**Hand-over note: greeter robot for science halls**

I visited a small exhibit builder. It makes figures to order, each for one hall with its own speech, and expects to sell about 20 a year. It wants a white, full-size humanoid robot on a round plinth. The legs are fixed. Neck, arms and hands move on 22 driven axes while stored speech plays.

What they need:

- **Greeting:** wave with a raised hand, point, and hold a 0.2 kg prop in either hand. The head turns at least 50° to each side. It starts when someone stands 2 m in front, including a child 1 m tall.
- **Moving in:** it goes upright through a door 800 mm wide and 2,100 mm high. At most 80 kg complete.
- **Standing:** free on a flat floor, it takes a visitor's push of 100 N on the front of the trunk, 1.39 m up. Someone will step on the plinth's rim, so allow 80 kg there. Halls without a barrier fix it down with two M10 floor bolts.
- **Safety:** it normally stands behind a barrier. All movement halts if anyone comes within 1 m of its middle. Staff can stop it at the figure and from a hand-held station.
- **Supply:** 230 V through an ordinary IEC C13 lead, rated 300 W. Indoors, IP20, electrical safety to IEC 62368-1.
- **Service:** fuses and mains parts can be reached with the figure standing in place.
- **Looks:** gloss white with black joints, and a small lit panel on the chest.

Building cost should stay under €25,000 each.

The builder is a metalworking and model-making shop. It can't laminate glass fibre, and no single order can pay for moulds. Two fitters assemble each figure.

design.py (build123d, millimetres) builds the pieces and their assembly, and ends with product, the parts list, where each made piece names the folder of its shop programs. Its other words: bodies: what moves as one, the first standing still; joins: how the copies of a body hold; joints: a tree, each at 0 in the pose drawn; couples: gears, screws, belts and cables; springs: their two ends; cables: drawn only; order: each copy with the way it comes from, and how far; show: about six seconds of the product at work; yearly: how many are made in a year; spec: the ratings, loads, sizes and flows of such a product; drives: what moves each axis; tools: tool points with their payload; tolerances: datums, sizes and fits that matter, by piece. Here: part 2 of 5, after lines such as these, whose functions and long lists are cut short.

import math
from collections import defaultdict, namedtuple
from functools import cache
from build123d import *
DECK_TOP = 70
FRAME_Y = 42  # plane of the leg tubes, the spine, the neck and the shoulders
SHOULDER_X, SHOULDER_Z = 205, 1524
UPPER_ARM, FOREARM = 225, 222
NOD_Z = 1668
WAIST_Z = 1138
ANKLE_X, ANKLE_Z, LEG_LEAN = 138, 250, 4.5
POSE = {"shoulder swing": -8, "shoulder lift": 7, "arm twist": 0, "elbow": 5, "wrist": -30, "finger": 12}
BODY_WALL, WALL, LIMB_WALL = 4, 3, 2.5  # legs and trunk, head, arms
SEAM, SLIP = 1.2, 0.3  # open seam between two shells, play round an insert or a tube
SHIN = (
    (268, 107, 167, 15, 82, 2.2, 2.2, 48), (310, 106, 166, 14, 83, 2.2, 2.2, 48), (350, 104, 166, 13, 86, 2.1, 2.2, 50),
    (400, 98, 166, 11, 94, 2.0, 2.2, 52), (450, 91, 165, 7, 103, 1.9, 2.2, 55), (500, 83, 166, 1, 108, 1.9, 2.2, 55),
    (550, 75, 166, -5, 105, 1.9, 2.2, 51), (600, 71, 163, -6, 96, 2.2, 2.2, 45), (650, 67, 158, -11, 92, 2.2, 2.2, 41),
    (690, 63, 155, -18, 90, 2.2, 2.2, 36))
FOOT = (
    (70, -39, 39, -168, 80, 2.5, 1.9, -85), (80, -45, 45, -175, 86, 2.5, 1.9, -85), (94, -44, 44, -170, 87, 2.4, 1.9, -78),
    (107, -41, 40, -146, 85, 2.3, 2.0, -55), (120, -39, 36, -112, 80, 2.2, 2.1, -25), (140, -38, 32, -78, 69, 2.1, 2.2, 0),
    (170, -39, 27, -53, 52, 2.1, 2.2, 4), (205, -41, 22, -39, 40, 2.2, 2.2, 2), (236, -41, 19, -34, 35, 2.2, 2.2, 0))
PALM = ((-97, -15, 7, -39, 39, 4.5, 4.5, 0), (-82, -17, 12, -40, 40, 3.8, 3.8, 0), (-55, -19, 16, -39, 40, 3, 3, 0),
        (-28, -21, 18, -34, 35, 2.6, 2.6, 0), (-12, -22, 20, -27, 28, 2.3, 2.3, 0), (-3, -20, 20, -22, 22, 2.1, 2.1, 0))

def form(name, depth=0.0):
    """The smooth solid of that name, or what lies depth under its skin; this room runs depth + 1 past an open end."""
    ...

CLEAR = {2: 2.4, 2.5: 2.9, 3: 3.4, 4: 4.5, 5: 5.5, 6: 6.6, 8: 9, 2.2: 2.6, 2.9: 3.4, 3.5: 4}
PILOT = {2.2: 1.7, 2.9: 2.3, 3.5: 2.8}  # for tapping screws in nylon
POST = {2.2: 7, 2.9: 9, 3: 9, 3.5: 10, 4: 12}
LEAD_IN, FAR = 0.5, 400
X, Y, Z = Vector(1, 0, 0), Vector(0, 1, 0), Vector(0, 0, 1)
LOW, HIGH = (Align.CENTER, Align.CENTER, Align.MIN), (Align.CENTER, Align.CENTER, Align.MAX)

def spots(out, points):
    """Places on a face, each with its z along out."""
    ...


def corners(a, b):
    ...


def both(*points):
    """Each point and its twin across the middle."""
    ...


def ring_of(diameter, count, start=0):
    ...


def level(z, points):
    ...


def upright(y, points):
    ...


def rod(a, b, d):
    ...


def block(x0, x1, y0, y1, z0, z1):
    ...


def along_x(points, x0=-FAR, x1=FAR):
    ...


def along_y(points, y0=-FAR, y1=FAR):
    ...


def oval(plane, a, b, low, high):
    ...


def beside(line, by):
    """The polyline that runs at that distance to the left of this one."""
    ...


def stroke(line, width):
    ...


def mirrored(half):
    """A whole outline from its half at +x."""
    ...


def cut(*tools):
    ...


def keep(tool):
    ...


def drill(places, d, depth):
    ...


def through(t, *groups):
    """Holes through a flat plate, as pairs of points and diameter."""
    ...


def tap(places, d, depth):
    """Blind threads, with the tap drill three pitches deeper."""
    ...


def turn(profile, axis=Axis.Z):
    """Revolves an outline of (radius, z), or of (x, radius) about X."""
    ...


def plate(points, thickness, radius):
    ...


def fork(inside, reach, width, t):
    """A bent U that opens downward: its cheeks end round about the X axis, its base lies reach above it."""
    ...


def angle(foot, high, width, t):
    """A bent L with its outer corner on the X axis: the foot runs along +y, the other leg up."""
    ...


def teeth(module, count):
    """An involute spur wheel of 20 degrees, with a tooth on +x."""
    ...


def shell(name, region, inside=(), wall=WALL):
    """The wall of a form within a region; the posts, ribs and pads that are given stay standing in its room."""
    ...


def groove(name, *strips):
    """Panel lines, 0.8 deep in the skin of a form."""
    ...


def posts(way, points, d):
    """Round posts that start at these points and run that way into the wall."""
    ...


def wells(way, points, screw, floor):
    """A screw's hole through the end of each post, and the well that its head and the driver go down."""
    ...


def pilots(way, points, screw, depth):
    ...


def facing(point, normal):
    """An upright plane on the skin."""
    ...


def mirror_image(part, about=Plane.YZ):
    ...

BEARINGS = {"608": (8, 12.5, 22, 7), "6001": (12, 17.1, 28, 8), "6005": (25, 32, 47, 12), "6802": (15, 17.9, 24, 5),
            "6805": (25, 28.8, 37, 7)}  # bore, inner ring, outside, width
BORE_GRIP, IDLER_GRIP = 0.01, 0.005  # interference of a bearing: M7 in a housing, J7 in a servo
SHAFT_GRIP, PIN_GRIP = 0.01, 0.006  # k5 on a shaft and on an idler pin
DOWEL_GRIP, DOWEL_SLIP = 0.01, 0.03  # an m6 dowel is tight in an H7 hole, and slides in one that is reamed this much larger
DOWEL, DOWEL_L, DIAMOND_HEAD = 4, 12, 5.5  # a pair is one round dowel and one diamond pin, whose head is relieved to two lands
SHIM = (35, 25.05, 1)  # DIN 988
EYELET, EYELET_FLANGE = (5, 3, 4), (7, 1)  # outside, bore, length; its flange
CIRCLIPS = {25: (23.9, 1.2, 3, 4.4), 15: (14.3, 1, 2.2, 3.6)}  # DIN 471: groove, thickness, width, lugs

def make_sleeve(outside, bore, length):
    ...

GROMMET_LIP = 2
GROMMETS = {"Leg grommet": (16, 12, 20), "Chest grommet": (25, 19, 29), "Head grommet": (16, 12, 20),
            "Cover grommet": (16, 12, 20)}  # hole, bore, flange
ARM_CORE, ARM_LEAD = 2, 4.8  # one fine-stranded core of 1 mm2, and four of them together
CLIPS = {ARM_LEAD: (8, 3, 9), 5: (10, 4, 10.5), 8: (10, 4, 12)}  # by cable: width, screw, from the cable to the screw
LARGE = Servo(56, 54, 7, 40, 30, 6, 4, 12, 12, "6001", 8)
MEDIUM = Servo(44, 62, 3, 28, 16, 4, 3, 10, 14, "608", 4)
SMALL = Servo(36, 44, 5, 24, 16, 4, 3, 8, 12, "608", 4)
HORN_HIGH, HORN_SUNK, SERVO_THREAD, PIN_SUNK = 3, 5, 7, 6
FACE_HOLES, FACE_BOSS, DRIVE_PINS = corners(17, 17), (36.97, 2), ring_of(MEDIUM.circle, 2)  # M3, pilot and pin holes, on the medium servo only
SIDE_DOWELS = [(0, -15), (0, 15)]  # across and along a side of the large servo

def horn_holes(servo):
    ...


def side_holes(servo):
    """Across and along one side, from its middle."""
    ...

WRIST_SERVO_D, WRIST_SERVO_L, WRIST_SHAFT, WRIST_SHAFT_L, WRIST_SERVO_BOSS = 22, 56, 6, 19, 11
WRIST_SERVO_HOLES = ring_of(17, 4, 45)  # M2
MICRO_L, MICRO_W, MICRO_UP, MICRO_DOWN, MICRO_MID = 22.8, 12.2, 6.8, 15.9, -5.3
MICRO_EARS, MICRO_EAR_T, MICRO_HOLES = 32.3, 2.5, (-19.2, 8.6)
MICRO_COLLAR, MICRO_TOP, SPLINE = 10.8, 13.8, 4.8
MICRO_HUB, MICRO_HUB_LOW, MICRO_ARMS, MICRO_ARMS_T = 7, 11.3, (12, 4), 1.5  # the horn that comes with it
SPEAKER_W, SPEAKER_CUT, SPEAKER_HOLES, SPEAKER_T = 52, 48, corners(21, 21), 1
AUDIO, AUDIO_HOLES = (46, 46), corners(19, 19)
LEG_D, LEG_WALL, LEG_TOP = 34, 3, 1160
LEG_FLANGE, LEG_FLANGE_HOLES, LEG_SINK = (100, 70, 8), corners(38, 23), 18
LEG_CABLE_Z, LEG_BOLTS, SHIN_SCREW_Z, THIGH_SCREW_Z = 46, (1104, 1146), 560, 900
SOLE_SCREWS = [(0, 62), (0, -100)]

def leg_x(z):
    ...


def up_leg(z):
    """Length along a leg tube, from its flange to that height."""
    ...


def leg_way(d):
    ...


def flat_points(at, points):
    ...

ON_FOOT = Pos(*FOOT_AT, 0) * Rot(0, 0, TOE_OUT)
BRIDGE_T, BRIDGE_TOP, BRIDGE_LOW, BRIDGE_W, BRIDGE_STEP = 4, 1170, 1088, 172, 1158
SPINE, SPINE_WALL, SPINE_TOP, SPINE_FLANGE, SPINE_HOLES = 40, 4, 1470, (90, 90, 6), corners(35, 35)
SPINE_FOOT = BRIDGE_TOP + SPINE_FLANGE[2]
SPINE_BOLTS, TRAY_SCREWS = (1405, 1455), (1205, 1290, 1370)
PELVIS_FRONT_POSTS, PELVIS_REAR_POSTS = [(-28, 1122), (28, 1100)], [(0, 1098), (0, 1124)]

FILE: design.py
LEG_FLATS, LEG_FLATS_LOW = 33, BRIDGE_LOW - 4  # ground on each tube to +-0.03, so that the grip doesn't hang on the tube as it is sold
BRIDGE_Y = LEG_FLATS / 2 + BRIDGE_T
SPACER_HOLE, SPACER_D, SPACER_L = 10, 9.9, LEG_FLATS - 0.15  # the bolts squeeze the flats, then land on their spacers
TRAY_T, TRAY_W, TRAY_LOW, TRAY_TOP = 3, 172, 1188, 1384
TRAY_Y = FRAME_Y - SPINE / 2
ABDOMEN_POSTS, LOWER_BACK_POSTS = both((66, 1200), (28, 1372)), both((44, 1200), (44, 1372))
CONTROLLER, CONTROLLER_HOLES, CONTROLLER_AT = (60, 140), corners(25.5, 65), (53, 1286)
AUDIO_AT, SPEAKER_AT, STANDOFF_D, STANDOFF_L = (-53, 1245), (-53, 1320), 4.2, 8
STANDOFFS = flat_points(Pos(*CONTROLLER_AT), CONTROLLER_HOLES) + flat_points(Pos(*AUDIO_AT), AUDIO_HOLES)


def flange(size, holes, d, bore):
    with BuildPart() as part:
        plate([(x, y) for x, y in mirrored([(size[0] / 2, -size[1] / 2), (size[0] / 2, size[1] / 2)])], size[2], 8)
        drill(spots(Z, level(size[2], holes)), d, size[2])
        Hole(bore / 2)
    return part.part


def make_leg_flange():
    return flange(LEG_FLANGE, LEG_FLANGE_HOLES, 8, 20)


def make_spine_flange():
    return flange(SPINE_FLANGE, SPINE_HOLES, CLEAR[6], 26)


def make_leg_tube():
    with BuildPart() as tube:
        with Locations((0, 0, up_leg(LEG_TOP))):
            Cylinder(LEG_D / 2, up_leg(LEG_TOP) + 5, align=HIGH)
        Hole(LEG_D / 2 - LEG_WALL)
        split(bisect_by=Plane.XY.rotated((0, LEG_LEAN, 0)))
        cut(*[block(-LEG_D, LEG_D, s * LEG_FLATS / 2, s * LEG_D, up_leg(LEG_FLATS_LOW), up_leg(LEG_TOP)) for s in (-1, 1)])
        drill(spots(-X, [(-LEG_D / 2, 0, up_leg(LEG_CABLE_Z))]), GROMMETS["Leg grommet"][0], LEG_D / 2)
        for heights, d in ((LEG_BOLTS, SPACER_HOLE), ((SHIN_SCREW_Z, THIGH_SCREW_Z), 3)):
            drill(spots(Y, [(0, LEG_D / 2, up_leg(z)) for z in heights]), d, LEG_D)
    return tube.part


def make_leg_grommet():
    """As it sits, bent to the tube."""
    hole, bore, flange = GROMMETS["Leg grommet"]
    across = lambda d: rod((0, 0, 0), (-LEG_D, 0, 0), d)
    wall = lambda more: make_sleeve(LEG_D + 2 * more, LEG_D - 2 * (LEG_WALL + more), 2 * flange).moved(Pos(0, 0, -flange))
    lips, tube = wall(GROMMET_LIP), wall(0)
    with BuildPart() as grommet:
        add(across(flange))
        keep(lips)
        cut(tube.cut(across(hole)), across(bore))
    return grommet.part


def make_bolt_spacer():
    return make_sleeve(SPACER_D, CLEAR[6], SPACER_L)


def make_pelvis_angle():
    """Drawn upside down: the flange that carries the spine lies on z = 0."""
    high, step = BRIDGE_TOP - BRIDGE_LOW, BRIDGE_TOP - BRIDGE_STEP
    web = lambda points: spots(-Y, [(x, 0, BRIDGE_TOP - z) for x, z in points])
    with BuildPart() as part:
        angle(SPINE_FLANGE[1] / 2 + 2 - LEG_FLATS / 2, high, SPINE_FLANGE[0], BRIDGE_T)
        with BuildSketch(Plane.XZ):
            with Locations((0, (high + step) / 2)):
                RectangleRounded(BRIDGE_W, high - step, 6)
        extrude(amount=-BRIDGE_T)
        drill(spots(-Z, [(x, y - LEG_FLATS / 2, 0) for x, y in SPINE_HOLES if y > 0]), CLEAR[6], BRIDGE_T)
        drill(web(both(*[(leg_x(z), z) for z in LEG_BOLTS])), CLEAR[6], BRIDGE_T)
        drill(web(PELVIS_FRONT_POSTS), CLEAR[4], BRIDGE_T)
        drill(web([(-x, z) for x, z in PELVIS_FRONT_POSTS]), 10, BRIDGE_T)  # for the driver
        drill(web(PELVIS_REAR_POSTS), 4, BRIDGE_T)
    return part.part


def make_spine():
    with BuildPart() as spine:
        with BuildSketch():
            RectangleRounded(SPINE, SPINE, 2 * SPINE_WALL)
            RectangleRounded(SPINE - 2 * SPINE_WALL, SPINE - 2 * SPINE_WALL, SPINE_WALL, mode=Mode.SUBTRACT)
        extrude(amount=SPINE_TOP - SPINE_FOOT)
        drill(spots(-Y, [(0, -SPINE / 2, z - SPINE_FOOT) for z in SPINE_BOLTS]), CLEAR[6], SPINE)
        drill(spots(-Y, [(0, -SPINE / 2, z - SPINE_FOOT) for z in TRAY_SCREWS]), 4, SPINE_WALL)
    return spine.part


def make_tray():
    with BuildPart() as tray:
        plate(mirrored([(TRAY_W / 2, TRAY_LOW), (TRAY_W / 2, TRAY_TOP)]), TRAY_T, 8)
        through(TRAY_T, ([(0, z) for z in TRAY_SCREWS] + ABDOMEN_POSTS, CLEAR[4]), (LOWER_BACK_POSTS, 3), (STANDOFFS, STANDOFF_D),
                ([SPEAKER_AT], SPEAKER_CUT), (flat_points(Pos(*SPEAKER_AT), SPEAKER_HOLES), 3),
                ([(CONTROLLER_AT[0], CONTROLLER_AT[1] + dz) for dz in (-40, 0, 40)], 26))
    return tray.part


# ---------------------------------------------------------------- chest frame and shoulder swing
CHEST_T, CHEST_GAP = 5, LARGE.side
CHEST_Y = CHEST_GAP / 2 + CHEST_T
PAD_PLATE, PAD_PLAY = 10, 0.05  # each pair of pads is faced down from this plate to suit its spine, so that it slides in and the bolts still grip
PAD_T = (CHEST_GAP - SPINE) / 2 - PAD_PLAY
SWING_MODULE, WHEEL_TEETH, PINION_TEETH, GEAR_W = 1.5, 46, 34, 10
PINION_Z = SHOULDER_Z - SWING_MODULE * (WHEEL_TEETH + PINION_TEETH) / 2
SWING_FACE, HOUSING_X, HOUSING_L, HOUSING_H = 75, 94, 40, 66  # along x: the servo's face, the housing's inner end
GEAR_X = SWING_FACE + HORN_HIGH
HOUSING_HOLES, HOUSING_DOWELS = corners(11, 26), [(0, -26), (0, 26)]
SHOULDER_BEARINGS = (0, HOUSING_L - BEARINGS["6005"][3])
YOKE_T, YOKE_REACH, YOKE_W, YOKE_IN = 4, 43, 52, LARGE.length + 2 * HORN_HIGH
SHAFT_END = SHOULDER_X - YOKE_REACH - YOKE_T
WHEEL_HUB, WHEEL_L, WHEEL_BORE = 42, 22, 25.03
WHEEL_X = HOUSING_X - SHIM[2] - WHEEL_L
SHAFT_START, SHAFT_BORE, SHAFT_MOUTH, SHAFT_FLANGE_T, SHAFT_HOLES = WHEEL_X - 4, 14, 20, 8, ring_of(40, 6)
SHAFT_WINDOW, SHAFT_WINDOW_X = (20, 8), SHAFT_END - 12  # the arm's lead leaves the bore here, and passes outside the yoke
SHAFT_SPIGOT, SHAFT_TIP = 24, SHAFT_END + 3  # it centres the yoke
KEY, KEY_SUNK, KEYWAY_TO, KEY_X = (8, 7, 20), 4, 15.8, WHEEL_X + WHEEL_L / 2  # DIN 6885 A
TWIST_BLOCK, TWIST_HOLES, TWIST_OUT, TWIST_SEAT, TWIST_WELL = (CHEST_GAP, 46, 34), corners(9, 7), 67, 20, 6
TWIST_BEARINGS = (7, TWIST_BLOCK[2] - BEARINGS["6805"][3])
NECK_FACE = 1560  # of the neck's turn servo
CHEST_OUTLINE = mirrored([(30, 1390), (76, 1438), (122, 1458), (132, 1490), (132, 1556), (92, 1566), (30, 1566), (24, 1594)])
CHEST_POSTS, UPPER_BACK_POSTS, COLLAR_POSTS = both((50, 1532), (110, 1472)), both((42, 1424), (58, 1552)), both((18, 1572))
SWING_HOLES = both(*[(SWING_FACE - LARGE.length / 2 + v, PINION_Z + u) for u, v in side_holes(LARGE)])
SHOULDER_HOLES = both(*flat_points(Pos(HOUSING_X + HOUSING_L / 2, SHOULDER_Z), HOUSING_HOLES))
CHEST_DOWELS = both(*[(SWING_FACE - LARGE.length / 2 + v, PINION_Z + u) for u, v in SIDE_DOWELS],
                    *flat_points(Pos(HOUSING_X + HOUSING_L / 2, SHOULDER_Z), HOUSING_DOWELS))  # they set the gears' centre distance
NECK_HOLES = flat_points(Pos(0, NECK_FACE + TWIST_BLOCK[2] / 2), TWIST_HOLES)
CABLE_WINDOWS, CHEST_HOLES = both((38, 1510)), [(0, 1492), (0, 1536)]


def chest_plate():
    plate(CHEST_OUTLINE, CHEST_T, 5)
    through(CHEST_T, ([(0, z) for z in SPINE_BOLTS], CLEAR[6]), (SWING_HOLES + NECK_HOLES, CLEAR[4]), (SHOULDER_HOLES, CLEAR[5]))
    with BuildSketch() as windows:
        with Locations(*both((GEAR_X + GEAR_W / 2, SHOULDER_Z))):
            RectangleRounded(GEAR_W + 6, 54, 3)
        with Locations(*CABLE_WINDOWS):
            Circle(GROMMETS["Chest grommet"][0] / 2)
        with Locations(*CHEST_HOLES):
            Circle(14)
    extrude(windows.sketch, CHEST_T, mode=Mode.SUBTRACT)


def make_front_chest_plate():
    with BuildPart() as part:
        chest_plate()
        through(CHEST_T, (CHEST_POSTS, CLEAR[4]), (COLLAR_POSTS, 3), (CHEST_DOWELS, DOWEL))
    return part.part


def make_rear_chest_plate():
    with BuildPart() as part:
        chest_plate()
        through(CHEST_T, (CHEST_POSTS, 10), (UPPER_BACK_POSTS, 4))
    return part.part


def make_spine_pad():
    with BuildPart() as pad:
        plate(mirrored([(16, SPINE_BOLTS[0] - 13), (16, SPINE_BOLTS[1] + 13)]), PAD_T, 4)
        through(PAD_T, ([(0, z) for z in SPINE_BOLTS], CLEAR[6]))
    return pad.part


def bearing_land(size):
    bore, inner, outer, width = BEARINGS[size]
    return round(outer - 0.4 * (outer - inner))


def bearing_bore(size, length, first):
    """Two seats with a land between them; the lower one is first deep."""
    r, land, width = (BEARINGS[size][2] - BORE_GRIP) / 2, bearing_land(size) / 2, BEARINGS[size][3]
    with BuildSketch(Plane.XZ) as half:
        Polygon((0, 0), (r + LEAD_IN, 0), (r, LEAD_IN), (r, first), (land, first), (land, length - width), (r, length - width),
                (r, length - LEAD_IN), (r + LEAD_IN, length), (0, length), align=None)
    revolve(half.sketch, Axis.Z, mode=Mode.SUBTRACT)


def make_shoulder_housing():
    with BuildPart() as housing:
        Box(HOUSING_H, CHEST_GAP, HOUSING_L, align=LOW)
        chamfer(housing.edges().filter_by(Axis.Z), 2)
        bearing_bore("6005", HOUSING_L, BEARINGS["6005"][3])
        for s in (-1, 1):
            tap(spots(Y * s, [(v, s * CHEST_GAP / 2, HOUSING_L / 2 + u) for u, v in HOUSING_HOLES]), 5, 10)
            drill(spots(Y * s, [(v, s * CHEST_GAP / 2, HOUSING_L / 2 + u) for u, v in HOUSING_DOWELS]), DOWEL + DOWEL_SLIP, PIN_SUNK + 2)
    return housing.part


def make_shoulder_spacer():
    return make_sleeve(*spacer_size("6005", SHOULDER_BEARINGS))


def shoulder_shaft_profile():
    """Radius and place along the shaft, from its inner end to the flange."""
    r, seat, clip = (BEARINGS["6005"][0] + SHAFT_GRIP) / 2, *CIRCLIPS[25][:2]
    neck, step, back = BEARINGS["6005"][1] / 2 - 0.5, HOUSING_X + HOUSING_L, SHAFT_END - SHAFT_FLANGE_T
    return [(r - LEAD_IN, SHAFT_START), (r, SHAFT_START + LEAD_IN), (r, WHEEL_X - clip - 0.1), (seat / 2, WHEEL_X - clip - 0.1), (seat / 2, WHEEL_X), (r, WHEEL_X),
            (r, step), (neck, step), (neck, back), (YOKE_W / 2 - LEAD_IN, back), (YOKE_W / 2, back + LEAD_IN), (YOKE_W / 2, SHAFT_END)]


def shoulder_spigot_profile():
    r = SHAFT_SPIGOT / 2 - 0.015
    return [(r, SHAFT_END), (r, SHAFT_TIP - LEAD_IN), (r - LEAD_IN, SHAFT_TIP)]


def make_shoulder_shaft():
    r, flare = SHAFT_BORE / 2, (SHAFT_MOUTH - SHAFT_BORE) / 2
    with BuildPart() as shaft:
        turn([*shoulder_shaft_profile(), *shoulder_spigot_profile(), (r + flare, SHAFT_TIP), (r, SHAFT_TIP - flare), (r, SHAFT_START + 1), (r + 1, SHAFT_START)])
        drill(spots(Z, level(SHAFT_END, SHAFT_HOLES)), 5, SHAFT_FLANGE_T)
        with BuildSketch(Plane.YZ.offset(BEARINGS["6005"][0] / 2 - KEY_SUNK)):
            with Locations((0, KEY_X)):
                SlotOverall(KEY[2], KEY[0], rotation=90)
        extrude(amount=KEY[1], mode=Mode.SUBTRACT)
        with BuildSketch(Plane.XZ):
            with Locations((0, SHAFT_WINDOW_X)):
                SlotOverall(*SHAFT_WINDOW, rotation=90)
        extrude(amount=YOKE_W / 2 + 1, mode=Mode.SUBTRACT)
    return shaft.part


def make_key():
    with BuildPart() as key:
        with BuildSketch():
            SlotOverall(KEY[2], KEY[0])
        extrude(amount=KEY[1])
    return key.part


def make_swing_wheel():
    with BuildPart() as wheel:
        extrude(teeth(SWING_MODULE, WHEEL_TEETH).moved(Pos(0, 0, GEAR_X - WHEEL_X)), GEAR_W, dir=Z)
        Cylinder(WHEEL_HUB / 2, WHEEL_L, align=LOW)
        Hole(WHEEL_BORE / 2)
        cut(block(0, KEYWAY_TO, -KEY[0] / 2, KEY[0] / 2, 0, WHEEL_L))
    return wheel.part


def make_swing_pinion():
    with BuildPart() as pinion:
        extrude(teeth(SWING_MODULE, PINION_TEETH), GEAR_W, dir=Z)
        through(GEAR_W, (horn_holes(LARGE), CLEAR[4]), ([(0, 0)], LARGE.pilot))
    return pinion.part


# ---------------------------------------------------------------- arm links
CAP_SCREWS = (-14, 14)
CAP_SCREW_AT = 24  # from the lift axis toward the chest
IDLER_THREAD, IDLER_FLOAT = {"6001": 6, "608": 4}, 0.5  # the pin can go in that much further, for a fork that is bent narrow
ARM_PLATE_T, ELBOW_T, ELBOW_REACH, ELBOW_W, ELBOW_IN = 4, 3, 40, 40, MEDIUM.length + 2 * HORN_HIGH
TWIST_FACE = TWIST_OUT + ELBOW_T + ELBOW_REACH - UPPER_ARM  # of the twist servo, from the shoulder
SPINDLE_FLANGE, SPINDLE_FLANGE_T, SPINDLE_HOLES, SPINDLE_SEAT, SPINDLE_BORE = 42, 7, ring_of(34, 4, 45), 38, 23
SPINDLE_END, DRIVE_PIN_DEEP = HORN_HIGH + 0.5, 9  # it stands clear of the horn, and two pins slide in that
ARM_PLATE_HOLES = [(v, u) for u, v in side_holes(LARGE)] + flat_points(Pos(0, TWIST_FACE - TWIST_BLOCK[2] / 2), TWIST_HOLES)
HOOD_SCREWS = [(0, -14), (0, 6)]
ELBOW_COVER_SCREWS = [(-11, 24), (11, 24)]
# The arm's lead crosses the lift and elbow axes outside the idler cheeks, between two clips, so that it only bends there. These are the clips' screws.
YOKE_CLIP, ELBOW_CLIP = (-YOKE_IN / 2 - YOKE_T, -CLIPS[ARM_LEAD][2], 33), (-ELBOW_IN / 2 - ELBOW_T, 13, 0)
LIFT_CLIP = (LARGE.across, LARGE.length / 2 - LARGE.end, -LARGE.side / 2)
TWIST_CLIP = (-MEDIUM.across, MEDIUM.side / 2, TWIST_FACE + MEDIUM.end)
FOREARM_CLIP = (MEDIUM.end - MEDIUM.length / 2, MEDIUM.across, MEDIUM.side / 2)


def cheek_holes(servo, inside, t):
    """The horn's pilot and screws on +x, the idler pin's screw on -x."""
    drill(spots(X, [(inside / 2 + t, 0, 0)]), servo.pilot, t)
    drill(spots(X, [(inside / 2 + t, u, v) for u, v in horn_holes(servo)]), CLEAR[servo.thread], t)
    drill(spots(-X, [(-inside / 2 - t, 0, 0)]), CLEAR[IDLER_THREAD[servo.idler]], t)


def make_yoke():
    with BuildPart() as yoke:
        fork(YOKE_IN, YOKE_REACH, YOKE_W, YOKE_T)
        cheek_holes(LARGE, YOKE_IN, YOKE_T)
        drill(spots(Z, level(YOKE_REACH + YOKE_T, [(v, u) for u, v in SHAFT_HOLES])), CLEAR[5], YOKE_T)
        drill([Pos(0, 0, YOKE_REACH + YOKE_T)], SHAFT_SPIGOT, YOKE_T)
        drill(spots(X, [(YOKE_IN / 2 + YOKE_T, v, CAP_SCREW_AT) for v in CAP_SCREWS]), 3, YOKE_IN + 2 * YOKE_T)
        drill(spots(-X, [YOKE_CLIP]), 3, YOKE_T)
    return yoke.part


def idler_profile(size):
    bore, inner, outer, width = BEARINGS[size]
    r, collar = (bore + PIN_GRIP) / 2, inner / 2 - 0.25
    return [(r - LEAD_IN, HORN_HIGH + width), (r, HORN_HIGH + width - LEAD_IN), (r, HORN_HIGH - IDLER_FLOAT),
            (collar, HORN_HIGH - IDLER_FLOAT), (collar, 0)]


def make_idler_pin(size):
    profile, hole = idler_profile(size), IDLER_THREAD[size] / 2
    with BuildPart() as pin:
        turn([*profile, (hole, 0), (hole, profile[0][1])])
    return pin.part


def make_arm_plate():
    low = TWIST_FACE - TWIST_BLOCK[2]
    with BuildPart() as part:
        plate(mirrored([(16, low), (16, -32), (20, -18), (20, 18)]), ARM_PLATE_T, 3)
        through(ARM_PLATE_T, (ARM_PLATE_HOLES, CLEAR[4]), (HOOD_SCREWS, 3))
        with BuildSketch():
            with Locations((0, -72)):
                SlotOverall(70, 14, rotation=90)
        extrude(amount=ARM_PLATE_T, mode=Mode.SUBTRACT)
    return part.part


def make_twist_housing():
    wide, deep, high = TWIST_BLOCK
    with BuildPart() as housing:
        Box(*TWIST_BLOCK, align=LOW)
        chamfer(housing.edges().filter_by(Axis.Z), 3)
        bearing_bore("6805", high, TWIST_BEARINGS[0] + BEARINGS["6805"][3])
        with Locations(*level(high, FACE_HOLES)):
            CounterBoreHole(CLEAR[3] / 2, TWIST_WELL / 2, high - TWIST_SEAT)
        for s in (-1, 1):
            tap(spots(X * s, [(s * wide / 2, u, high / 2 + v) for u, v in TWIST_HOLES]), 4, 7.2)
            drill(spots(Y * s, [(0, s * deep / 2, high / 2)]), 3, 8)  # for the sleeve
    return housing.part


def twist_spindle_profile():
    bore, inner = BEARINGS["6805"][:2]
    r, neck, rim, back = (bore + SHAFT_GRIP) / 2, inner / 2 - 0.15, SPINDLE_FLANGE / 2, TWIST_OUT - SPINDLE_FLANGE_T
    (seat, clip), low = CIRCLIPS[25][:2], TWIST_BEARINGS[0]
    return [(r - LEAD_IN, SPINDLE_END), (r, SPINDLE_END + LEAD_IN), (r, low - clip - 0.1), (seat / 2, low - clip - 0.1), (seat / 2, low), (r, low),
            (r, TWIST_BLOCK[2]), (neck, TWIST_BLOCK[2]), (neck, back), (rim - LEAD_IN, back), (rim, back + LEAD_IN), (rim, TWIST_OUT)]


def make_twist_spindle():
    with BuildPart() as spindle:
        turn([(0, SPINDLE_END), *twist_spindle_profile(), (SPINDLE_BORE / 2, TWIST_OUT), (SPINDLE_BORE / 2, SPINDLE_SEAT), (0, SPINDLE_SEAT)])
        drill(spots(-Z, level(SPINDLE_END, DRIVE_PINS)), MEDIUM.pilot, DRIVE_PIN_DEEP)
        drill(spots(Z, level(TWIST_OUT, SPINDLE_HOLES)), 4, SPINDLE_FLANGE_T)
    return spindle.part


def spacer_size(size, heights):
    """Outside, bore and length of the sleeve between two inner rings."""
    bore, inner, outer, width = BEARINGS[size]
    return round(inner), bore + 0.1, heights[1] - heights[0] - width


def make_twist_spacer():
    return make_sleeve(*spacer_size("6805", TWIST_BEARINGS))


def make_elbow_fork():
    with BuildPart() as part:
        fork(ELBOW_IN, ELBOW_REACH, ELBOW_W, ELBOW_T)
        cheek_holes(MEDIUM, ELBOW_IN, ELBOW_T)
        drill(spots(Z, level(ELBOW_REACH + ELBOW_T, SPINDLE_HOLES)), CLEAR[4], ELBOW_T)
        drill(spots(X, [(ELBOW_IN / 2 + ELBOW_T, y, z) for y, z in ELBOW_COVER_SCREWS]), 3, ELBOW_IN + 2 * ELBOW_T)
        drill(spots(-X, [ELBOW_CLIP]), 3, ELBOW_T)
    return part.part


# ---------------------------------------------------------------- forearm and wrist, from the elbow's axis
LINK_Y, LINK_T = MEDIUM.side / 2, 5
FINGER_SERVOS = {"thumb": (-19, -1, -52), "middle": (0, -1, -52), "little": (19, -1, -52), "index": (-9.5, 5, -86), "ring": (9.5, 5, -86)}
BED_T, BED_TOP, BED_STEP, BED_LOW = 6, -25, -64, -99
BED_ROWS, BED_PLAY = [("thumb", "middle", "little"), ("index", "ring")], 0.5  # each row has one window
LEAD_NOTCH, LEAD_SHIFT = (2.5, 11), 6  # a servo drops in that far aside, with its lead through the notch between two seats, and slides home
BED_SCREWS, DRUM_REAR_SCREWS, CUFF_SCREWS = [(-10, -29), (10, -29), (-2, -122), (-2, -146)], both((8, 0)), [(0, -66), (0, -164)]
WRIST_MODULE, WRIST_TEETH, WRIST_GEAR_W, WRIST_HUB, WRIST_HUB_L = 1, 18, 6, 15, 6
WRIST_X = WRIST_MODULE * WRIST_TEETH
WRIST_FACE, WRIST_GEAR_Z, WRIST_TOP, WRIST_L, WRIST_W = -155.5, -162, -177, 22, 30  # the gears hang from WRIST_GEAR_Z, teeth first
WRIST_BEARINGS = (0, WRIST_L - BEARINGS["6802"][3])
WRIST_HOLES, WRIST_THREAD = both((3.5, WRIST_TOP - 11), (3.5, WRIST_TOP - 18)), 6.5
WRIST_DOWELS = both((9, WRIST_TOP - 12))  # they set the wrist's axis on the link, and take what pushes the hand aside
SHELF_OUTLINE = [(-9.5, -6), (9, -12.5), (24, -12.5), (29, -6), (29, 6), (15, 21.5), (-9.5, 21.5)]  # of the bracket that carries the wrist's servo
SHELF_T, SHELF_FOOT, SHELF_WELL, SHELF_DOWEL, SHELF_DOWEL_DEEP = 4, 12.5, 2, (3, 10), 7
SHELF_SCREWS, SHELF_DOWELS = [(-1.5, 17), (5.5, 17)], [(-6.5, 17), (11.5, 17)]
WRIST_SEAT, WRIST_BORE, WRIST_FLANGE, WRIST_FLANGE_T = 10, 5, 38, 4
PALM_TOP = PALM[-1][0]
STUB_D, STUB_FLATS, STUB_PLAY, STUB_END, STUB_SCREW_Z, STUB_FLOOR = 18, 16, 0.15, PALM_TOP - 9, PALM_TOP - 5, 3.5  # the hand plugs onto it
WRIST_FLAT, WRIST_FLAT_L = 0.5, WRIST_GEAR_W + WRIST_HUB_L - LEAD_IN
LINER_D, LINER_BORE, FAIRLEAD = 6, 4, 4.5
LINER_HOLE, LINER_L = 6.1, 66
LINER_TOP = STUB_END + LINER_L  # shut in between the palm and a step in the spindle
EYELET_HOLE = EYELET[0] + 0.1
GUIDE_Z, GUIDE_Y, GUIDE_EYES = -99.5, -15, {"thumb": -11, "middle": 9.5, "little": 9.5}  # they hold these tendons clear of the lower pulleys
HAND_BOARD, HAND_BOARD_HOLES, HAND_BOARD_AT = (38, 64), [(14.5, -26.5), (14.5, 8)], (-12, 0, -141)
PULLEY_D, PULLEY_RIM, PULLEY_LOW, PULLEY_TOP, PULLEY_GROOVE = 16, 18, MICRO_HUB_LOW, 15.8, (12.5, 14.5)
TENDON_WASHER, TAIL_GROOVE = (5, 2.2, 0.3), (1, 0.4)  # ISO 7089 M2; it squeezes the tendon's tail to half its thickness in this groove


def on_servo(finger):
    """The micro servo's own frame in the forearm: its spline points forward, its short end down."""
    return Location(Plane(FINGER_SERVOS[finger], x_dir=-Z, z_dir=-Y))


def make_forearm_link():
    with BuildPart() as link:
        plate(mirrored([(8, WRIST_TOP - 23), (14, WRIST_TOP - 14), (14, -150), (23, -100), (23, 15)]), LINK_T, 3)
        through(LINK_T, ([(v, u) for u, v in side_holes(MEDIUM)] + BED_SCREWS + WRIST_HOLES, CLEAR[3]), (DRUM_REAR_SCREWS + CUFF_SCREWS, 3),
                (WRIST_DOWELS, DOWEL + DOWEL_SLIP))
    return link.part

def guide_spots():
    return [Pos(x, GUIDE_Y, GUIDE_Z) for x in sorted(set(GUIDE_EYES.values()))]


def make_servo_bed():
    first, second = FINGER_SERVOS["thumb"][1], FINGER_SERVOS["index"][1]
    low = GUIDE_Z - EYELET[2]
    board = [(HAND_BOARD_AT[0], y, HAND_BOARD_AT[2] - z) for y, z in HAND_BOARD_HOLES]
    with BuildPart() as bed:
        add([block(-28, 28, first, first + BED_T, BED_TOP, BED_STEP), block(-23, 23, second, second + BED_T, BED_STEP + 3, BED_LOW)])
        for s in (-1, 1):
            add([block(s * 21, s * 23, second, LINK_Y, BED_STEP + 3, BED_LOW), block(s * 7, s * 13, first, LINK_Y, BED_TOP, BED_TOP - 8)])
        add([block(-9, -5, -2, LINK_Y, BED_LOW - 1, WRIST_FACE + 2.5), block(-12, 6, second, second + BED_T, BED_LOW + 1, low)])
        cut(block(-9, -5, second + BED_T, LINK_Y, BED_LOW, BED_LOW - 10))  # the servos' leads pass here
        add([rod((x, 8, z), (x, LINK_Y, z), 8) for x, z in BED_SCREWS[2:]])
        add([rod(p, Vector(p) + X * 7, 6) for p in board])
        add([block(-15, 13.5, GUIDE_Y - 4, GUIDE_Y + 3.8, GUIDE_Z, low), *(block(*leg, GUIDE_Y, second, GUIDE_Z, low) for leg in ((-12, -4), (3, 6)))])
        drill(guide_spots(), EYELET_HOLE, EYELET[2])
        for finger, neighbour in [pair for row in BED_ROWS for pair in zip(row, row[1:])]:
            pitch = FINGER_SERVOS[neighbour][0] - FINGER_SERVOS[finger][0]
            with Locations(Pos(pitch / 2, 0, 0) * on_servo(finger) * Pos(MICRO_MID, 0, 0)):
                Box(MICRO_L + BED_PLAY, pitch + MICRO_W + BED_PLAY, MICRO_DOWN + BED_PLAY, align=HIGH, mode=Mode.SUBTRACT)
                with Locations(((MICRO_L + BED_PLAY + LEAD_NOTCH[0]) / 2, 0, 0)):
                    Box(*LEAD_NOTCH, MICRO_DOWN + BED_PLAY, align=HIGH, mode=Mode.SUBTRACT)
        drill([on_servo(finger) * Pos(x, 0, 0) for finger in FINGER_SERVOS for x in MICRO_HOLES], PILOT[2.2], BED_T)
        pilots(-Y, upright(LINK_Y, BED_SCREWS), 2.9, 9)
        drill(spots(-X, board), PILOT[2.2], 7)
    return bed.part


def pulley_profile():
    r, rim = PULLEY_D / 2 - 0.4, PULLEY_RIM / 2
    return [(rim, PULLEY_LOW), (rim, PULLEY_GROOVE[0]), (r, PULLEY_GROOVE[0]), (r, PULLEY_GROOVE[1]), (rim, PULLEY_GROOVE[1]), (rim, PULLEY_TOP)]


def make_tendon_pulley():
    hub = MICRO_HUB / 2 + SLIP
    with BuildPart() as pulley:
        turn([*pulley_profile(), (CLEAR[2] / 2, PULLEY_TOP), (CLEAR[2] / 2, MICRO_TOP), (hub, MICRO_TOP), (hub, PULLEY_LOW)])
        with BuildSketch(Plane.XY.offset(MICRO_TOP)):  # the horn's arms drive it by this pocket
            SlotOverall(*[size + 2 * SLIP for size in MICRO_ARMS], rotation=90)
        extrude(amount=PULLEY_LOW - MICRO_TOP, mode=Mode.SUBTRACT)
        drill([Pos(-7.2, 0, PULLEY_TOP)], 1.5, PULLEY_TOP - PULLEY_LOW)  # after two turns the tendon leaves the groove here
        cut(block(-FAR, FAR, CLEAR[2] / 2 - 0.1, CLEAR[2] / 2 - 0.1 + TAIL_GROOVE[0], PULLEY_TOP - TAIL_GROOVE[1], PULLEY_TOP))
    return pulley.part


def make_wrist_housing():
    back = lambda points: spots(Y, [(x, LINK_Y, z - WRIST_TOP + WRIST_L) for x, z in points])
    with BuildPart() as housing:
        with BuildSketch():
            Polygon(*mirrored([(8, -WRIST_W / 2), (WRIST_W / 2, -8), (WRIST_W / 2, LINK_Y - 2), (WRIST_W / 2 - 2, LINK_Y)]), align=None)
        extrude(amount=WRIST_L)
        bearing_bore("6802", WRIST_L, BEARINGS["6802"][3])
        tap(back(WRIST_HOLES), 3, WRIST_THREAD)
        drill(back(WRIST_DOWELS), DOWEL, PIN_SUNK + 2)
        tap(spots(Z, level(WRIST_L, SHELF_SCREWS)), 3, WRIST_THREAD)
        drill(spots(Z, level(WRIST_L, SHELF_DOWELS)), SHELF_DOWEL[0], SHELF_DOWEL_DEEP)
    return housing.part


def make_wrist_spacer():
    return make_sleeve(*spacer_size("6802", WRIST_BEARINGS))


def make_wrist_bracket():
    """It stands dowelled on the wrist housing; its shelf centres the servo over the gears, and holds the tendons' eyelet."""
    high = WRIST_FACE - WRIST_TOP
    with BuildPart() as bracket:
        plate(SHELF_OUTLINE, high, 2)
        cut(block(-FAR, FAR, -FAR, SHELF_FOOT, 0, high - SHELF_T))
        through(high, ([(WRIST_X, 0)], WRIST_SERVO_BOSS), (flat_points(Pos(WRIST_X, 0), WRIST_SERVO_HOLES), CLEAR[2]), ([(0, 0)], EYELET_HOLE))
        with Locations(*level(high, SHELF_SCREWS)):
            CounterBoreHole(CLEAR[3] / 2, TWIST_WELL / 2, SHELF_WELL)
        drill(spots(-Z, level(0, SHELF_DOWELS)), SHELF_DOWEL[0] + DOWEL_SLIP, SHELF_DOWEL_DEEP)
    return bracket.part


def wrist_spindle_profile():
    """Drawn from the wrist."""
    bore, inner = BEARINGS["6802"][:2]
    seat, clip = CIRCLIPS[15][:2]
    r, top, end, back = (bore + SHAFT_GRIP) / 2, FOREARM + WRIST_TOP, FOREARM + WRIST_GEAR_Z, PALM_TOP + WRIST_FLANGE_T
    gear, small = end - WRIST_GEAR_W - WRIST_HUB_L, WRIST_SEAT / 2 - 0.01
    return [(small - LEAD_IN, end), (small, end - LEAD_IN), (small, gear), (r - LEAD_IN, gear), (r, gear - LEAD_IN), (r, top + clip + 0.1), (seat / 2, top + clip + 0.1),
            (seat / 2, top), (r, top), (r, top - WRIST_L), (inner / 2 - 0.1, top - WRIST_L), (inner / 2 - 0.1, back), (WRIST_FLANGE / 2, back), (WRIST_FLANGE / 2, PALM_TOP)]


def stub_profile():
    return [(STUB_D / 2, PALM_TOP), (STUB_D / 2, STUB_END + LEAD_IN), (STUB_D / 2 - LEAD_IN, STUB_END)]


def make_wrist_spindle():
    profile = wrist_spindle_profile()
    end = profile[0][1]
    with BuildPart() as spindle:
        turn([*profile, *stub_profile(), (LINER_HOLE / 2, STUB_END), (LINER_HOLE / 2, LINER_TOP),
              (WRIST_BORE / 2, LINER_TOP + 0.3 * (LINER_HOLE - WRIST_BORE)), (WRIST_BORE / 2, end)])
        cut(block(WRIST_SEAT / 2 - WRIST_FLAT, FAR, -FAR, FAR, end - WRIST_FLAT_L, FAR))  # for the set screw
        cut(*[block(-FAR, FAR, s * STUB_FLATS / 2, s * FAR, STUB_END, PALM_TOP) for s in (-1, 1)])
        drill(spots(Y, [(0, STUB_FLATS / 2, STUB_SCREW_Z)]), 3, STUB_FLATS)
    return spindle.part


def make_wrist_gear(bore):
    with BuildPart() as gear:
        extrude(teeth(WRIST_MODULE, WRIST_TEETH), WRIST_GEAR_W, dir=Z)
        Cylinder(WRIST_HUB / 2, WRIST_GEAR_W + WRIST_HUB_L, align=LOW)
        Hole(bore / 2)
        drill(spots(X, [(WRIST_HUB / 2, 0, WRIST_GEAR_W + WRIST_HUB_L / 2)]), 3, WRIST_HUB / 2)
    return gear.part


def make_wrist_wheel():
    return make_wrist_gear(WRIST_SEAT)


def make_wrist_pinion():
    return make_wrist_gear(WRIST_SHAFT)


# ---------------------------------------------------------------- neck and head frame, from the nod axis
NECK_FLANGE = NECK_FACE + TWIST_OUT - NOD_Z
BRACKET_W, BRACKET_D, BRACKET_TOP, BRACKET_SEAT, BRACKET_SLOT = 38, 46, 13, 14, SMALL.side + 0.06
NECK_COVER_SCREWS = [(0, NECK_FLANGE + 5), (0, NECK_FLANGE + 16)]
HEAD_T, HEAD_REACH, HEAD_FORK_W, HEAD_IN = 3, 34, 24, SMALL.length + 2 * HORN_HIGH
HEAD_PLATE_HOLES, HEAD_PLATE_Y, HEAD_PLATE_TOP, HEAD_CABLE_Z = both((14, 0)), -16, 1802, 1736
FACE_POSTS, SKULL_POSTS = both((24, 1790), (36, 1720)), both((20, 1764))
HEAD_FLOOR = NOD_Z + HEAD_REACH + HEAD_T


def make_neck_bracket():
    with BuildPart() as bracket:
        with BuildSketch(Plane.YZ):
            with Locations((0, NECK_FLANGE)):
                Rectangle(BRACKET_D, BRACKET_TOP - NECK_FLANGE, align=(Align.CENTER, Align.MIN))
            with Locations((0, -SMALL.side / 2)):
                RectangleRounded(BRACKET_SLOT, FAR, 5, align=(Align.CENTER, Align.MIN), mode=Mode.SUBTRACT)
        extrude(amount=BRACKET_W / 2, both=True)
        drill(spots(Z, level(BRACKET_TOP, SPINDLE_HOLES)), CLEAR[4], FAR)
        drill(spots(Z, level(BRACKET_TOP, SPINDLE_HOLES)), 8, BRACKET_TOP - NECK_FLANGE - BRACKET_SEAT)
        drill(spots(Y, [(v, BRACKET_D / 2, u) for u, v in side_holes(SMALL)]), CLEAR[3], BRACKET_D)
        for s in (-1, 1):
            tap(spots(Y * s, upright(s * BRACKET_D / 2, NECK_COVER_SCREWS)), 3, 7)
    return bracket.part


def make_head_fork():
    with BuildPart() as part:
        fork(HEAD_IN, HEAD_REACH, HEAD_FORK_W, HEAD_T)
        cheek_holes(SMALL, HEAD_IN, HEAD_T)
        drill(spots(Z, level(HEAD_REACH + HEAD_T, HEAD_PLATE_HOLES)), 3, HEAD_T)
    return part.part


def make_head_plate():
    wall = lambda points: spots(-Y, [(x, 0, z - HEAD_FLOOR) for x, z in points])
    with BuildPart() as part:
        angle(HEAD_FORK_W / 2 - HEAD_PLATE_Y, HEAD_PLATE_TOP - HEAD_FLOOR, 84, HEAD_T)
        drill(spots(-Z, [(x, y - HEAD_PLATE_Y, 0) for x, y in HEAD_PLATE_HOLES]), CLEAR[3], HEAD_T)
        drill(wall(FACE_POSTS), CLEAR[2.9], HEAD_T)
        drill(wall(SKULL_POSTS), 3, HEAD_T)
        drill(wall([(0, HEAD_CABLE_Z)]), GROMMETS["Head grommet"][0], HEAD_T)
    return part.part


# ---------------------------------------------------------------- hands
# A digit's link hangs from its hinge, which lies along y; it closes toward -x.
LINK_W, LINK_BACK, LINK_PAD, LINK_ROUND = 16, 8, 7, 5
HINGE_R, HINGE_PIN, HINGE_PRESS, HINGE_RUN, HINGE_NOTCH, HINGE_LEAD = 5.2, 3, 2.95, 3.3, 41, 0.4
SPRING_WIRE, SPRING_COIL, SPRING_TURNS, SPRING_PITCH, SPRING_LEG, SPRING_PRELOAD = 0.8, 6.5, 7, 0.85, 9.5, 36
SPRING_SLOT, SPRING_ROOF, SPRING_BUSH = (7.2, 22), (SPRING_COIL + SPRING_WIRE) / 2, (5, 3.2, 7)
NOSE_W, NOSE_END = 4.6, 4.4  # between the spring's legs; it guides the tendon close to the hinge, so that its arm grows little
TENDON_D, TENDON_X, TENDON_HOLE, KNOT_Z = 0.8, -4.8, 2, -15  # braided line
TENDON_RIDE = TENDON_X - (TENDON_HOLE - TENDON_D) / 2  # taut, it lies on the palm's side of its holes
TENDON_MOUTH = -TENDON_RIDE * math.tan(math.radians(HINGE_NOTCH))
MIDDLE_LINK, TIP_LINK = 27, 24
DIGITS = {"index": (42, MIDDLE_LINK, TIP_LINK), "middle": (46, MIDDLE_LINK, TIP_LINK), "ring": (42, MIDDLE_LINK, TIP_LINK),
          "little": (34, MIDDLE_LINK, TIP_LINK), "thumb": (34, TIP_LINK)}
KNUCKLE_AT, FINGER_PITCH, KNUCKLE_STUB, THUMB_STUB = (-5, 0, -106), 19.5, 14, 36
KNUCKLES = {name: Pos(*KNUCKLE_AT) * Pos(0, (k - 1.5) * FINGER_PITCH, 0) for k, name in enumerate(("index", "middle", "ring", "little"))}
THUMB_BACK, THUMB_UP = Vector(5, -4, 0), Vector(16, 26, 58).normalized()
KNUCKLES["thumb"] = Location(Plane((-14, -42, -50), x_dir=THUMB_BACK - THUMB_UP * THUMB_BACK.dot(THUMB_UP), z_dir=THUMB_UP))
THENAR = [(8, (15, 15), 5), (17, (22, 22), 9), (30, (24, 25), 11), (45, (7, 7), 3)]  # up from the knuckle, size, corner
KNUCKLE_PIN_L, KNUCKLE_KNURL = 3 * FINGER_PITCH + LINK_W, 2.5
KNUCKLE_POINT = (1, 1.5)  # its lead-in: radius at the tip, length
PALM_ROOF, PALM_WINDOW, PALM_WINDOW_AT = -15, (32, 54), (13, -47)
PAD_SUNK, PAD_GLUE = 0.8, 0.05
THUMB_WAY, THUMB_BEND = (0, -8, PALM_ROOF - 8), 13  # where the thumb's tendon turns off, and how far above the knuckle it turns again
THUMB_SPOUT, THUMB_PAD = (6, 20), (12, 7)  # across and long: its bore ends square in this; half width and depth of a pad behind the fork
BACK_OUTLINE, BACK_SCREWS = mirrored([(30, -87), (29, -55), (20, -22)]), [(5, y, -79) for y in (-16.5, 16.5)]


def link_blank(top, bottom):
    with BuildSketch(Plane.XY.offset(bottom)) as cross:
        with Locations(((LINK_BACK - LINK_PAD) / 2, 0)):
            RectangleRounded(LINK_BACK + LINK_PAD, LINK_W, LINK_ROUND)
    return Solid.extrude(cross.sketch.face(), Z * (top - bottom))


def across_hinge(d, y0, y1):
    return rod((0, y0, 0), (0, y1, 0), d)


@cache
def hinge_room(way, hole, reach=LINK_BACK + 1):
    """What a link loses at a hinge: way is 1 for the fork above the pin and -1 for the tongue below it. The spring's slot runs out to reach."""
    far, half, rise = LINK_BACK + 1, LINK_W / 2 + SLIP, math.tan(math.radians(HINGE_NOTCH))
    notch = along_y([(far, 0), (0, 0), (-far, way * far * rise), (-far, -way * far), (far, -way * far)], -half, half)
    bands = [(-HINGE_R - SLIP, HINGE_R + SLIP)] if way > 0 else [(-half, -HINGE_R), (HINGE_R, half)]
    slot = block(-reach, SPRING_ROOF, -SPRING_SLOT[0] / 2, SPRING_SLOT[0] / 2, -SPRING_SLOT[1] / 2, SPRING_SLOT[1] / 2)
    nose, face = block(-FAR, FAR, -NOSE_W / 2, NOSE_W / 2, way * NOSE_END, way * FAR), LINK_W / 2 if way > 0 else HINGE_R
    mouths = [Solid.make_cone(hole / 2, hole / 2 + HINGE_LEAD + 0.1, HINGE_LEAD + 0.1, Plane((0, s * (face - HINGE_LEAD), 0), z_dir=Y * s)) for s in (-1, 1)]
    return [notch.cut(across_hinge(2 * HINGE_R, -half, half)), *[across_hinge(2 * (HINGE_R + SLIP), *band) for band in bands],
            slot.cut(nose), across_hinge(hole, -half, half), *mouths]


def make_finger_link(length):
    with BuildPart() as link:
        add(link_blank(HINGE_R + 1, -length - HINGE_R - 1))
        cut(*hinge_room(-1, HINGE_RUN), *[tool.moved(Pos(0, 0, -length)) for tool in hinge_room(1, HINGE_PRESS)])
        drill([Pos(TENDON_X, 0, 0)], TENDON_HOLE, length)
    return link.part


def make_finger_tip():
    with BuildPart() as tip:
        add(link_blank(HINGE_R + 1, -TIP_LINK))
        fillet(tip.edges().group_by(Axis.Z)[0], LINK_ROUND - 0.2)
        cut(*hinge_room(-1, HINGE_RUN))
        drill([Pos(TENDON_X, 0, 0)], TENDON_HOLE, -KNOT_Z)
        drill(spots(-X, [(-LINK_PAD, 0, KNOT_Z)]), 3.2, 4.5)  # for the tendon's knot
    return tip.part


def spring_legs():
    """Root and tip of the leg in the fork, then of the leg in the tongue."""
    r, y = SPRING_COIL / 2, SPRING_TURNS * SPRING_PITCH / 2
    bent = lambda p: Vector(p).rotate(Axis.Y, POSE["finger"])
    return (Vector(r, -y, 0), Vector(r, -y, SPRING_LEG)), (bent((r, y, 0)), bent((r, y, -SPRING_LEG)))


def make_finger_spring():
    half = (SPRING_TURNS * SPRING_PITCH + SPRING_WIRE) / 2 + 0.01
    with BuildPart() as spring:
        add(across_hinge(SPRING_COIL + SPRING_WIRE + 0.02, -half, half))
        cut(across_hinge(SPRING_COIL - SPRING_WIRE - 0.02, -half, half))
        add([rod(root, tip, SPRING_WIRE) for root, tip in spring_legs()])
    return spring.part


def make_knuckle_pin():
    with BuildPart() as pin:
        turn([(0, 0), (KNUCKLE_POINT[0], 0), (HINGE_PIN / 2, KNUCKLE_POINT[1]), (HINGE_PIN / 2, KNUCKLE_PIN_L), (0, KNUCKLE_PIN_L)])
    return pin.part


def hand_back(gap):
    with BuildSketch(Plane.YZ) as outline:
        Polygon(*beside(BACK_OUTLINE[-1:] + BACK_OUTLINE + BACK_OUTLINE[:1], -gap)[1:-1], align=None)
        fillet(outline.vertices(), 5 + gap)
    return Solid.extrude(outline.sketch.face(), X * 40).moved(Pos(BACK_SCREWS[0][0], 0, 0))


def palm_window(gap):
    with BuildSketch(Plane.YZ.offset(-5)) as outline:
        with Locations(PALM_WINDOW_AT):
            RectangleRounded(PALM_WINDOW[0] + 2 * gap, PALM_WINDOW[1] + 2 * gap, 12 + gap)
    return Solid.extrude(outline.sketch.face(), -X * 30)


def thenar():
    """The ball of the thumb, which leads from the palm into its knuckle."""
    with BuildPart() as ball:
        for up, size, radius in THENAR:
            with BuildSketch(Plane(KNUCKLES["thumb"]).offset(up)):
                RectangleRounded(*size, radius)
        loft()
    return ball.part


def stub_socket():
    with BuildPart() as socket:
        r, low = STUB_D / 2 + STUB_PLAY, STUB_END - LEAD_IN
        turn([(0, low), (r, low), (r, PALM_TOP - LEAD_IN), (r + LEAD_IN, PALM_TOP), (0, PALM_TOP)])
        keep(block(-FAR, FAR, -STUB_FLATS / 2 - 2 * STUB_PLAY, STUB_FLATS / 2, -FAR, FAR))
    return socket.part


@cache
def make_left_palm():
    thumb, (half, deep) = KNUCKLES["thumb"], THUMB_PAD
    bend, pad = (thumb * Pos(TENDON_X, 0, THUMB_BEND)).position, block(-half, half, 0, half, -deep, half).moved(thumb)
    floor = block(-FAR, FAR, -FAR, FAR, -FAR, KNUCKLE_AT[2] + KNUCKLE_STUB)  # over the springs' slots
    with BuildPart() as palm:
        shell("palm", None, [block(-FAR, FAR, -FAR, FAR, PALM_ROOF, 0), floor, *posts(-X, BACK_SCREWS, POST[2.2]), pad], LIMB_WALL)
        add([thenar(), rod(bend, bend + (Vector(THUMB_WAY) - bend).normalized() * THUMB_SPOUT[1], THUMB_SPOUT[0])])
        cut(hand_back(0.5), block(-FAR, LINK_BACK, -LINK_W / 2 - 1, LINK_W / 2 + 1, 0, -FAR).moved(thumb))
        add([link_blank(THUMB_STUB if name == "thumb" else KNUCKLE_STUB, -HINGE_R - 1).moved(at) for name, at in KNUCKLES.items()])
        cut(*[tool.moved(at) for name, at in KNUCKLES.items() for tool in hinge_room(1, HINGE_PRESS, LINK_BACK + 1 if name == "thumb" else LINK_W)])
        cut(across_hinge(HINGE_RUN, -1.5 * FINGER_PITCH, 1.5 * FINGER_PITCH).moved(Pos(*KNUCKLE_AT)))  # only the two outer cheeks grip the knuckle pin
        drill([at * Pos(TENDON_X, 0, KNUCKLE_STUB + 1) for name, at in KNUCKLES.items() if name != "thumb"], TENDON_HOLE, KNUCKLE_STUB)
        drill([thumb * Pos(TENDON_X, 0, THUMB_BEND + 1)], TENDON_HOLE, THUMB_BEND)
        cut(rod(bend, THUMB_WAY, TENDON_HOLE + 1))
        cut(palm_window(PAD_GLUE))
        drill([Pos(0, 0, PALM_TOP)], FAIRLEAD, PALM_TOP - PALM_ROOF)
        cut(stub_socket())
        wells(Y, [(0, STUB_FLATS / 2, STUB_SCREW_Z)], 3, STUB_FLOOR)
        pilots(-X, BACK_SCREWS, 2.2, 8)
    return palm.part


@cache
def make_left_hand_back():
    with BuildPart() as back:
        shell("palm", hand_back(0), posts(X, BACK_SCREWS, POST[2.2]), LIMB_WALL)
        wells(X, BACK_SCREWS, 2.2, LIMB_WALL)
    return back.part


@cache
def make_left_palm_pad():
    """It lies sunk in the palm's window, and shields the tendons."""
    with BuildPart() as pad:
        add(form("palm", PAD_SUNK))
        keep(palm_window(0))
        cut(form("palm", PAD_SUNK + LIMB_WALL))
    return pad.part


def make_right_palm_pad():
    return mirror_image(make_left_palm_pad(), Plane.XZ)


def make_right_palm():
    return mirror_image(make_left_palm(), Plane.XZ)


def make_right_hand_back():
    return mirror_image(make_left_hand_back(), Plane.XZ)


# ---------------------------------------------------------------- leg shells
BAND_AT, BAND, BAND_SPIGOT, SPIGOT_L, BAND_LOW, BAND_TOP = (138, 49), (28, 31.5), (24.5, 28), 5, FOOT[-1][0], SHIN[0][0]
BAND_POINT = (44, 12)  # width and depth of its point on the inner side
KNEE_SEAM, KNEE_GAP = [(-FAR, 617), (4, 617), (42, 668), (120, 650), (FAR, 650)], 2.4  # y, z
HIP_SEAM, HIP_GAP = [(6, 935), (14, 975), (22, 995), (42, 1040), (67, 1075), (96, 1100), (118, 1114), (140, 1122)], 1.8  # x, z
THIGH_PANEL = [(83, 930), (80, 865), (122, 857), (119, 943)]
THIGH_SLIT, THIGH_SLIT_W = [(17, 810), (17, 875)], 3  # y, z, in the outer side
HIP_PLANE, HIP_OVAL, HIP_DEEP = facing((127, -15, 1035), (0.95, -0.3, 0.1)), (28, 40), 11
SHIN_RIBS, THIGH_RIBS, RIB_W = (330, SHIN_SCREW_Z - 12), (720, THIGH_SCREW_Z - 12), 46
LEG_SCREW_FLOOR = 3
SHIN_TILT, THIGH_TILT = Rot(-40, 0, 0), Rot(-40, 30, 55)  # to lie within the printer's room


def band_oval(size, grow, low, high):
    return oval(Plane(BAND_AT, x_dir=Y, z_dir=Z), size[1] + grow, size[0] + grow, low, high)


def band_point(grow):
    (x, y), (wide, deep) = BAND_AT, BAND_POINT
    return along_x([(y - wide / 2 - grow, BAND_LOW), (y, BAND_LOW - deep - grow), (y + wide / 2 + grow, BAND_LOW)], 0, x)


def leg_screw(z):
    return leg_x(z), FRAME_Y + LEG_D / 2, z


def leg_ribs(heights, screw_z):
    """Ribs that ride on the leg tube, and the post of the screw that holds the shell to it."""
    ribs = [block(-FAR, FAR, FRAME_Y - RIB_W / 2, FRAME_Y + RIB_W / 2, z, z + WALL).cut(leg_way(LEG_D + 2 * SLIP)) for z in heights]
    return ribs + posts(Y, [leg_screw(screw_z)], POST[3])


def above_knee(gap):
    return along_x(beside(KNEE_SEAM, gap) + [(FAR, 1200), (-FAR, 1200)])


@cache
def make_left_foot():
    on_foot = lambda tool: tool.moved(ON_FOOT.inverse())
    with BuildPart() as foot:
        shell("foot", None, [rod((x, y, DECK_TOP), (x, y, DECK_TOP + 20), POST[3.5]) for x, y in SOLE_SCREWS], BODY_WALL)
        cut(*map(on_foot, (band_oval(BAND_SPIGOT, SLIP, BAND_LOW - BAND_POINT[1] - SPIGOT_L - 1, BAND_TOP), band_point(2 * SLIP), leg_way(LEG_D + 2))))
        pilots(Z, level(DECK_TOP, SOLE_SCREWS), 3.5, 17)
    return foot.part


def make_ankle_band():
    low = BAND_LOW - BAND_POINT[1] - SPIGOT_L
    with BuildPart() as band:
        add(band_oval(BAND, 0, low, BAND_LOW))
        keep(band_point(0))
        add([band_oval(BAND, 0, BAND_LOW, BAND_TOP), band_oval(BAND_SPIGOT, 0, low, BAND_TOP + SPIGOT_L)])
        cut(band_oval(BAND_SPIGOT, -2, low, BAND_TOP + SPIGOT_L))
    return band.part


@cache
def shin_shell():
    with BuildPart() as shin:
        shell("shin", None, leg_ribs(SHIN_RIBS, SHIN_SCREW_Z), BODY_WALL)
        cut(above_knee(-KNEE_GAP / 2), band_oval(BAND_SPIGOT, SLIP, BAND_LOW, BAND_TOP + SPIGOT_L + 1))
        wells(Y, [leg_screw(SHIN_SCREW_Z)], 3, LEG_SCREW_FLOOR)
    return shin.part


def pad_of(plane, size, deep):
    return oval(plane, size[0] + 2.5, size[1] + 2.5, -deep - 2, 20)


def pocket_of(plane, size, deep):
    return oval(plane, size[0] + SLIP, size[1] + SLIP, -deep, 20)


@cache
def thigh_shell():
    line = beside(HIP_SEAM, -HIP_GAP / 2)
    region = along_y([(0, 0), (FAR, 0), (FAR, line[-1][1]), *line[::-1]]).intersect(above_knee(KNEE_GAP / 2)).solid()
    inner = beside(THIGH_PANEL[-1:] + THIGH_PANEL + THIGH_PANEL[:1], 1.2)[1:-1]
    with BuildPart() as thigh:
        shell("thigh", region, [*leg_ribs(THIGH_RIBS, THIGH_SCREW_Z), pad_of(HIP_PLANE, HIP_OVAL, HIP_DEEP)], BODY_WALL)
        cut(pocket_of(HIP_PLANE, HIP_OVAL, HIP_DEEP), along_x(stroke(THIGH_SLIT, THIGH_SLIT_W), leg_x(THIGH_SLIT[0][1])))
        wells(Y, [leg_screw(THIGH_SCREW_Z)], 3, LEG_SCREW_FLOOR)
        groove("thigh", along_y(THIGH_PANEL, -FAR, 0).cut(along_y(inner)))
    return thigh.part


def tilted(part, tilt):
    with BuildPart() as piece:
        add(part.moved(tilt))
    return piece.part


def make_left_shin():
    return tilted(shin_shell(), SHIN_TILT)


def make_left_thigh():
    return tilted(thigh_shell(), THIGH_TILT)


@cache
def make_left_hip_insert():
    with BuildPart() as insert:
        add(form("thigh"))
        keep(oval(HIP_PLANE, *HIP_OVAL, -HIP_DEEP, 20))
        cut(oval(HIP_PLANE, 17, 28, -6, 20).cut(oval(HIP_PLANE, 9, 17, -6, 20)))
    return insert.part


def make_right_foot():
    return mirror_image(make_left_foot())


def make_right_shin():
    return mirror_image(make_left_shin())


def make_right_thigh():
    return mirror_image(make_left_thigh())


def make_right_hip_insert():
    return mirror_image(make_left_hip_insert())


# ---------------------------------------------------------------- body shells; seams are (x, z) on the left half
CHEST_SEAM, BACK_SEAM = [(0, 1396), (35, 1396), (60, 1419), (95, 1419), (112, 1430), (FAR, 1440)], [(0, 1398), (FAR, 1398)]
COLLAR_SEAM, WAIST_SEAM = [(0, 1538), (74, 1538), (90, 1567), (118, 1588), (FAR, 1650)], [(0, WAIST_Z), (FAR, WAIST_Z)]
PELVIS_LINES, ABDOMEN_FACET = ([(0, 1052), (16, 1060), (56, 1108)], [(0, 1019), (11, 1024), (52, 1078)]), [(0, 1337), (14, 1392)]
ABDOMEN_DIMPLES, COLLAR_DIMPLES, FLARE_RIBS = both((46, 1265)), both((9, 1545)), (1611, 1619, 1627)
FLARE_RIM, FLARE_RIM_END = 1615, 30  # a line round the foot of the neck, and the x at which it ends beside the throat
FLARE_LAND = 1  # the foot ends in an upright rim, not in a feather edge
COLLAR_LINES, THROAT_NOTCH = [[(72, 1541), (37, 1586)]], [(0, 1591), (22, 1606)]
